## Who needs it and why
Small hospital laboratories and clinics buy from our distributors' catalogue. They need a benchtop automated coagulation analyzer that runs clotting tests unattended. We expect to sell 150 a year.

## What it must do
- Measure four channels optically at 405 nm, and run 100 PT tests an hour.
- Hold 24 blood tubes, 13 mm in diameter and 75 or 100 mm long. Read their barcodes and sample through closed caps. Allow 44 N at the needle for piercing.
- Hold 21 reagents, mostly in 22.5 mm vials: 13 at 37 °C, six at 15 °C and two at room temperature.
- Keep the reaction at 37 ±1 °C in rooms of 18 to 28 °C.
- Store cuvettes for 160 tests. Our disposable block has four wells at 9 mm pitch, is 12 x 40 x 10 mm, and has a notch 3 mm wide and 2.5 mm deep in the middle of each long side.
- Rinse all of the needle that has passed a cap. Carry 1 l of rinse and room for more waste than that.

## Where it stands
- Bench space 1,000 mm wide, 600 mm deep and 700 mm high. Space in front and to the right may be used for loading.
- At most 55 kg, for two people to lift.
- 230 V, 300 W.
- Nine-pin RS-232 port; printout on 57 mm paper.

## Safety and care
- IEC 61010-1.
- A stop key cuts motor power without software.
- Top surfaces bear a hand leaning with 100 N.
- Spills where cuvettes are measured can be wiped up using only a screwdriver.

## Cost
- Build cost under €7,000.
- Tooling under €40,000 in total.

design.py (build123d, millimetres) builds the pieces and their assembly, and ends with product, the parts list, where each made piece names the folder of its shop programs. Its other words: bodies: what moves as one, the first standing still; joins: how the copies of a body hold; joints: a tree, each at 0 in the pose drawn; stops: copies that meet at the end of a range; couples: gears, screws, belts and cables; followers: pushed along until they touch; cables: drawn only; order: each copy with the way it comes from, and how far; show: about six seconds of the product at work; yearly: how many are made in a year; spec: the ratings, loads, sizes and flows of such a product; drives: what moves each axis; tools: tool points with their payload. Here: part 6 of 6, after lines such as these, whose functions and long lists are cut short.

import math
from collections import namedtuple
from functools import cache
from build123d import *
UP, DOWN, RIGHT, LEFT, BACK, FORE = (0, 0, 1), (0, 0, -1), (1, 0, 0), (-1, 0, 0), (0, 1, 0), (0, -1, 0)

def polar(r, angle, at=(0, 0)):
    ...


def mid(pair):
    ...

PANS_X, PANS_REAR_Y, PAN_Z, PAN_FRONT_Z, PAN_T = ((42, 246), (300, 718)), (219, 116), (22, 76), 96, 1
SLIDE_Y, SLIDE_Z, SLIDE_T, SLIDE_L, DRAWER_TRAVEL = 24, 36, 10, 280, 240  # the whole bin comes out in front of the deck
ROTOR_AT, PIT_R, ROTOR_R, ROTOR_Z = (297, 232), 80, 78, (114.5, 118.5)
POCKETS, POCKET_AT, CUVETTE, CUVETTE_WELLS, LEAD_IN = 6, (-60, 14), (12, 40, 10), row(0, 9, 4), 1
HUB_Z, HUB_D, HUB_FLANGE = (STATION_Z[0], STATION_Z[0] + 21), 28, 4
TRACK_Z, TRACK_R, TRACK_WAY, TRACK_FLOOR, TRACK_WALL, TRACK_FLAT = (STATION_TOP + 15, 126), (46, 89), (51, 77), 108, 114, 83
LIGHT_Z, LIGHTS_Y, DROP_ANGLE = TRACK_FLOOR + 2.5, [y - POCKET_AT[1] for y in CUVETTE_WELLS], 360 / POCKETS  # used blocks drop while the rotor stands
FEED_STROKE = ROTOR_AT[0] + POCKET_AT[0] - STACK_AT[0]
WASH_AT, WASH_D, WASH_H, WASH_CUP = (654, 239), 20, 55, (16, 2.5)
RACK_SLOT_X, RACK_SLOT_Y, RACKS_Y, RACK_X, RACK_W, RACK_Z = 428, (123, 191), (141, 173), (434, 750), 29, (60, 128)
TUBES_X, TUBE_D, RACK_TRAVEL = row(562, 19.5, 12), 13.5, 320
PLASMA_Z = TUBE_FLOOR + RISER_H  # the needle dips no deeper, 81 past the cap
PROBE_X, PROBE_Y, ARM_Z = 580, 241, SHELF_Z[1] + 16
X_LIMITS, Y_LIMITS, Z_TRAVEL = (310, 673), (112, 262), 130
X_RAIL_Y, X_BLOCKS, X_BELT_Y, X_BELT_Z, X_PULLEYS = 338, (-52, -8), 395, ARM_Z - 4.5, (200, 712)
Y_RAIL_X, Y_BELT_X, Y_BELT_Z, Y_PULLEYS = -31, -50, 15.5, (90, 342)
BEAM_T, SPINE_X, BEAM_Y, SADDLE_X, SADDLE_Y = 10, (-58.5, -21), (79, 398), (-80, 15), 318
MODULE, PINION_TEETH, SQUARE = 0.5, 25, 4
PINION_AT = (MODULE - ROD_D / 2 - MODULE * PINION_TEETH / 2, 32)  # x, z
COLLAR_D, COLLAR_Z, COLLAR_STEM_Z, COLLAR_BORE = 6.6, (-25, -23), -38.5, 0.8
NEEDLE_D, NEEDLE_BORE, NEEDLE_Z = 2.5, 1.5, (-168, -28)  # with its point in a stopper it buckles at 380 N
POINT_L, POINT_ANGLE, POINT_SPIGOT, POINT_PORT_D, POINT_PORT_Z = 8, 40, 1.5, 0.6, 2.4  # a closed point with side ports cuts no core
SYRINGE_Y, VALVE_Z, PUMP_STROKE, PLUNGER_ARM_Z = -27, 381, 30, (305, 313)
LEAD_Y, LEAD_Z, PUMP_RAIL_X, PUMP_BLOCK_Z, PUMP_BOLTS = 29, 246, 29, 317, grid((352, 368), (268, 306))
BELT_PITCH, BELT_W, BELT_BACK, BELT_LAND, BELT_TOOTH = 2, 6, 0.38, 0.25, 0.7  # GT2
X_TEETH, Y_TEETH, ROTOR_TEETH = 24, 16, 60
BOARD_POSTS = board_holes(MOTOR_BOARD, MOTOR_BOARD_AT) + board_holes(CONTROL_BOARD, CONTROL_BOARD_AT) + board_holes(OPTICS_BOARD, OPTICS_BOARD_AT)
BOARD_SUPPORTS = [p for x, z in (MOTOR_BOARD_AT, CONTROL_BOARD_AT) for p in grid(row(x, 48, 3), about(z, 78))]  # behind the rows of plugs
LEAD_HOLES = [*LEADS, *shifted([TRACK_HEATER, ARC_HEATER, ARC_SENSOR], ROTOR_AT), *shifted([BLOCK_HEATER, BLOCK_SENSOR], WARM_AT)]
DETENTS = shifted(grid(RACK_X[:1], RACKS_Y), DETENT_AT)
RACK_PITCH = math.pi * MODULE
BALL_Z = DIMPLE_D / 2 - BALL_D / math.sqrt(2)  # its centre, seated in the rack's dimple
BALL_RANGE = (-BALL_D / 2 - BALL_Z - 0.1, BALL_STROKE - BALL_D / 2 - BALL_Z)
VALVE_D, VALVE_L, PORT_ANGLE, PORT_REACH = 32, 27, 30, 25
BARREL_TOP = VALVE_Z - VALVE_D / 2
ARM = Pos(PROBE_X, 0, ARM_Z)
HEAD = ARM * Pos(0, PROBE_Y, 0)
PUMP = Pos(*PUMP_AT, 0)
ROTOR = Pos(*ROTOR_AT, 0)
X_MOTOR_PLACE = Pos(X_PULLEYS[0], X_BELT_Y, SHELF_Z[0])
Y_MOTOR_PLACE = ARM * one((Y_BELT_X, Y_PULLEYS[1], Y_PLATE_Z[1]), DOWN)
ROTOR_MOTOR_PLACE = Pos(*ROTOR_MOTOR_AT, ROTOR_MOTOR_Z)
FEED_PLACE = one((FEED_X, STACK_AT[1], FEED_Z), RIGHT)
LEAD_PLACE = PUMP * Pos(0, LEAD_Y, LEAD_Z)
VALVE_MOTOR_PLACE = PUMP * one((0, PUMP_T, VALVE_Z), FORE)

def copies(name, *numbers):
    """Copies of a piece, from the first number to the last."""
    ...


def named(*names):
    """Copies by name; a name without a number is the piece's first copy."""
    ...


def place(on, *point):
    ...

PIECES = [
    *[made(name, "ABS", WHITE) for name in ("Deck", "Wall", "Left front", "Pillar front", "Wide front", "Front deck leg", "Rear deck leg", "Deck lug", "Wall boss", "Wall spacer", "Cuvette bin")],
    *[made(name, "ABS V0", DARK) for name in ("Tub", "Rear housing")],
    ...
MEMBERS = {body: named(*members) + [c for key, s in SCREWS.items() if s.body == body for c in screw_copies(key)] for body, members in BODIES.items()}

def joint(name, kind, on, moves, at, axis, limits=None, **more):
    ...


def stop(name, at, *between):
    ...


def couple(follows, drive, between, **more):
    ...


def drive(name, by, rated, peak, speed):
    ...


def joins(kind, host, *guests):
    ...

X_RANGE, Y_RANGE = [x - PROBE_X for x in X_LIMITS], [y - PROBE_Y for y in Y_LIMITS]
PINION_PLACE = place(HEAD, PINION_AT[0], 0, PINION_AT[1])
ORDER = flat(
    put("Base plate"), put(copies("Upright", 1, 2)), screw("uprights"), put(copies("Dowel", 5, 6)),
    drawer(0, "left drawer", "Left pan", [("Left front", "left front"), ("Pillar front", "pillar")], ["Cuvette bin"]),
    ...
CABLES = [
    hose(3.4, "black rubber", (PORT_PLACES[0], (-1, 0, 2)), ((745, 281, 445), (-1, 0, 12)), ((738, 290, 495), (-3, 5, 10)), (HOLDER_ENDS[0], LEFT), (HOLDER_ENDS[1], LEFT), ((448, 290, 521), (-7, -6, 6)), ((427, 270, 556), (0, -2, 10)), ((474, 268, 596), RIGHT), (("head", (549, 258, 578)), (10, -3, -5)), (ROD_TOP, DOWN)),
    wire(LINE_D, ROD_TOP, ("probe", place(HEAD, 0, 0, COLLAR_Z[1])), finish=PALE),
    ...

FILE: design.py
def go(x, y, seconds=0.8):
    return {"move": {"x": x - PROBE_X, "y": y - PROBE_Y}, "seconds": seconds}


def dip(tip_z, seconds=0.5):
    return {"move": {"z": tip_z - ARM_Z - NEEDLE_Z[0]}, "seconds": seconds}


LIFT = {"move": {"z": 0}, "seconds": 0.4}
RACKS = ((1, "front"), (2, "rear"))
PORT_MOUTH = polar(PORT_REACH - 1, 90 + PORT_ANGLE, (0, VALVE_Z))
READ_AT = (ROTOR_AT[0] - POCKET_AT[0], ROTOR_AT[1] + LIGHTS_Y[1])

product = {
    "name": "Helena coagulation analyzer",
    "yearly": 150,
    "pieces": {name: entry for piece in PIECES for name, entry in piece.items()},
    "bodies": MEMBERS,
    "joins": [
        *joins("glue", "Deck", copies("Deck lug", 1, 3), "Display band", "Keypad", "Display", "Arc plate", "Amber ring"),
        *joins("glue", "Wall", copies("Wall boss", 1, 4), copies("Wall spacer", 1, 4), copies("Holder clip", 1, 2), "Tube bush", "Name plate"),
        *joins("glue", "Bulkhead", copies("Board support", 1, len(BOARD_SUPPORTS))),
        *joins("glue", "Cross member", "Ribbon clip"),
        *joins("glue", "Rear housing", "Screen bar"),
        *joins("glue", "Wide pan", "Canister stop"),
        *joins("snap", "Station plate", copies("Grommet", 1, len(LEAD_HOLES))),
        *joins("press", "Mains inlet", "Inlet boot"),  # stretched over it
        *joins("clamp", "Tube holder", copies("Holder clip", 1, 2)),
        *joins("glue", "Reagent housing", "Reagent plate"),
        # Cartridge heaters are set in heat-conducting cement.
        *joins("glue", "Optics ring", copies("Laser", 1, 4), copies("Photodiode", 1, 4), "Foil heater"),
        *joins("glue", "Arc block", "Heater", copies("Stirrer coil", 1, 4)),
        *joins("glue", "Warm block", "Heater-2", copies("Stirrer coil", 5, 10)),
        *joins("press", "Bulkhead", copies("Board standoff", 1, len(BOARD_POSTS))),
        *joins("press", "Beam cover", "Clinch nut"),
        *joins("press", "Tower base", copies("Dowel", 1, 2)),
        *joins("press", "Tower", copies("Dowel", 3, 4)),
        *joins("press", "Tower cap", "Dowel-3"),
        *joins("press", "Upright", "Dowel-5"), *joins("press", "Upright-2", "Dowel-6"),
        *joins("press", "Cross member", copies("Dowel", 7, 8)),
        *joins("press", "Rotor shaft", copies("Dowel", 9, 12)),
        *joins("press", "Pusher", "Dowel-13"), *joins("press", "Pump carriage", "Dowel-14"),
        *joins("press", "Sample rack", "Rack magnet"), *joins("press", "Sample rack-2", "Rack magnet-2"),
        *joins("press", "Needle chuck", "Ring magnet"),
        *joins("press", "Rotor hub", copies("Rotor bearing outer", 1, 2)),
        *joins("glue", "Rotor shaft", copies("Rotor bearing inner", 1, 2)),  # retaining compound
        *joins("press", "Probe head", copies("Guide bush", 1, 2)),
        *joins("glue", "Probe head", copies("Pinion bearing outer", 1, 2)),  # retaining compound
        *joins("glue", "Pinion", copies("Pinion bearing inner", 1, 2)),  # retaining compound
        *joins("press", "Nose plate", "Nose bearing outer"),
        *joins("solder", "Needle", "Needle collar"),  # silver solder
        *joins("weld", "Needle", "Needle point"),  # by laser
        *joins("rests", "Left pan", "Cuvette bin"),
        *joins("rests", "Wide pan", "Waste canister"),
        *joins("rests", "Canister tray", "Rinse canister"),
        *joins("rests", "Base plate", "Fan shroud"),
        *joins("rests", "Sample rack", copies("Tube riser", 1, 12)), *joins("rests", "Sample rack-2", copies("Tube riser", 13, 24)),
    ],
    "joints": [
        joint("x", "slide", "frame", "beam", place(ARM, 0, X_RAIL_Y, 0), RIGHT, X_RANGE),
        joint("y", "slide", "beam", "head", place(HEAD, Y_RAIL_X, 0, BEAM_T), BACK, Y_RANGE),
        joint("z", "slide", "head", "probe", place(HEAD, 0, 0, PINION_AT[1]), UP, (-Z_TRAVEL, 0), after=go(*WASH_AT)["move"]),  # only the wash well is deep enough for its whole travel
        joint("rotor", "hinge", "frame", "rotor", place(ROTOR, 0, 0, HUB_Z[0]), UP),
        joint("feed", "slide", "frame", "pusher", place(FEED_PLACE, 0, 0, 0), RIGHT, (0, FEED_STROKE)),
        joint("syringe", "slide", "frame", "plunger", place(PUMP, 0, SYRINGE_Y, PUMP_BLOCK_Z), UP, (-PUMP_STROKE, 0)),
        joint("valve", "hinge", "frame", "valve plug", place(VALVE_MOTOR_PLACE, 0, 0, 0), FORE, (0, 180 - PORT_ANGLE)),
        joint("x motor", "hinge", "frame", "x motor", place(X_MOTOR_PLACE, 0, 0, 0), UP),
        joint("x idler", "hinge", "frame", "x idler", (X_PULLEYS[1], X_BELT_Y, X_BELT_Z), UP),
        joint("y motor", "hinge", "beam", "y motor", place(Y_MOTOR_PLACE, 0, 0, 0), UP),
        joint("y idler", "hinge", "beam", "y idler", place(ARM, Y_BELT_X, Y_PULLEYS[0], Y_BELT_Z), UP),
        joint("pinion", "hinge", "head", "pinion", PINION_PLACE, FORE),
        joint("z motor", "hinge", "beam", "z motor", PINION_PLACE, FORE),
        joint("rotor motor", "hinge", "frame", "rotor motor", place(ROTOR_MOTOR_PLACE, 0, 0, 0), UP),
        joint("lead screw", "hinge", "frame", "lead screw", place(LEAD_PLACE, 0, 0, 0), UP),
        *[joint(name, "slide", "frame", name, (mid(x), SLIDE_Y, SLIDE_Z), FORE, (0, DRAWER_TRAVEL), holds_by=[f"Inner slide-{k}", f"Outer slide-{k}"]) for name, x, k in zip(("left drawer", "wide drawer"), PANS_X, (1, 3))],
        *[joint(f"{name} rack", "slide", "frame", f"{name} rack", (RACK_X[1], y, RACK_Z[0]), RIGHT, (0, RACK_TRAVEL), comes_out=True, holds_by=[f"Plunger ball-{k}", f"Sample rack-{k}"]) for (k, name), y in zip(RACKS, RACKS_Y)],
        *[joint(f"{name} detent", "slide", "frame", f"{name} detent", (*at, RACK_Z[0] + BALL_Z), UP, BALL_RANGE) for (_, name), at in zip(RACKS, DETENTS)],
    ],
    "stops": [
        stop("x", X_RANGE[0], "Beam", "X buffer"), stop("x", X_RANGE[1], "Beam", "X buffer-2"),
        stop("y", Y_RANGE[0], "Y rail block", "Y buffer"), stop("y", Y_RANGE[1], "Y rail block", "Y buffer-2"),
        stop("z", -Z_TRAVEL, "Thin nut M5-2", "Stripper"), stop("z", 0, "Needle chuck", "Guide bush-2"),
        stop("feed", 0, "Pusher", "Feed actuator"), stop("feed", FEED_STROKE, "Pusher", "Tower base"),
        *[stop("syringe", at, "Pump carriage", "Pump face") for at in (-PUMP_STROKE, 0)],
        *[stop(name, at, f"Inner slide-{k}", f"Outer slide-{k}") for name, k in (("left drawer", 1), ("wide drawer", 3)) for at in (0, DRAWER_TRAVEL)],
        stop("front rack", 0, "Sample rack", "Rack bed"), stop("rear rack", 0, "Sample rack-2", "Rack bed"),
    ],
    "followers": [{"joint": f"{name} detent", "between": [f"Plunger ball-{k}", f"Sample rack-{k}"], "toward": 1} for k, name in RACKS],
    "couples": [
        couple("x motor", "x", ("X pulley", "Belt clamp"), belt="X belt-1", ratio=360 / (BELT_PITCH * X_TEETH)),
        couple("x idler", "x motor", ("X idler", "X pulley"), belt="X belt-1"),
        couple("y motor", "y", ("Small pulley-2", "Belt clamp-2"), belt="Y belt-1", ratio=360 / (BELT_PITCH * Y_TEETH)),
        couple("y idler", "y motor", ("Y idler", "Small pulley-2"), belt="Y belt-1"),
        couple("pinion", "z", ("Pinion", "Z rod"), ratio=360 / (RACK_PITCH * PINION_TEETH)),
        couple("z motor", "pinion", ("Square shaft", "Pinion"), ratio=1),
        couple("rotor motor", "rotor", ("Small pulley", "Rotor pulley"), belt="Rotor belt-1"),
        couple("lead screw", "syringe", ("Pump lead screw", "Pump lead nut"), ratio=-180, unit=True),
    ],
    "drives": [
        drive("x", ("X motor", "X motor shaft"), 26, 60, 800),  # the belt's working pull sets the rating
        drive("y", ("Y motor", "Y motor shaft"), 26, 60, 500),
        drive("z", ("Z motor", "Z motor shaft"), 44, 80, 390),
        drive("rotor", ("Rotor motor", "Rotor motor shaft"), 0.45, 0.9, 120),
        drive("feed", ("Feed actuator", "Feed actuator rod"), 10, 30, 25),
        drive("syringe", ("Pump motor", "Pump lead screw"), 80, 120, 20),
        drive("valve", ("Valve motor", "Valve motor shaft"), 0.06, 0.12, 450),
    ],
    "tools": [{"on": "Needle point-1", "at": place(HEAD, 0, 0, NEEDLE_Z[0]), "payload_kg": 0.001}],
    "cables": CABLES,
    "order": ORDER,
    "show": [
        go(TUBES_X[9], RACKS_Y[0], 0.6), dip(PLASMA_Z + 35), {"move": {"syringe": -PUMP_STROKE}, "seconds": 0.5}, LIFT,
        {"move": {**go(*READ_AT)["move"], "rotor": -360 / POCKETS}, "seconds": 1}, dip(TRACK_FLOOR + 5), {"move": {"syringe": 0}, "seconds": 0.4}, LIFT,
        {"move": {**go(*WASH_AT)["move"], "valve": 180 - PORT_ANGLE, "feed": FEED_STROKE}, "seconds": 0.9}, {"move": {"z": -Z_TRAVEL, "syringe": -PUMP_STROKE}, "seconds": 0.5},
        {"move": {"valve": 0, "feed": 0}, "seconds": 0.4}, {"move": {"syringe": 0}, "seconds": 0.4}, LIFT,
    ],
    "spec": {"grams": 50000, "size": [850, None, None], "volts": 230, "watts": 300, "hot": {name: 60 for name in named("Foil heater", copies("Heater", 1, 2))}, "loads": [{"on": "Needle-1", "newtons": 44, "way": list(UP)}],
             "flows": [{"of": "water", "bar": 2, "in": place(PUMP, 0, SYRINGE_Y, BARREL_TOP - 4), "out": place(PUMP, PORT_MOUTH[0], SYRINGE_Y, PORT_MOUTH[1]), "open": {"valve": 0}, "shut": {"valve": 90 - PORT_ANGLE / 2}, "bore": COLLAR_BORE},
                       {"of": "water", "bar": 2, "in": place(HEAD, 0, 0, COLLAR_Z[1] + 1), "out": place(HEAD, 0, -COLLAR_BORE / 2, NEEDLE_Z[0] + POINT_PORT_Z), "bore": POINT_PORT_D}]},
}
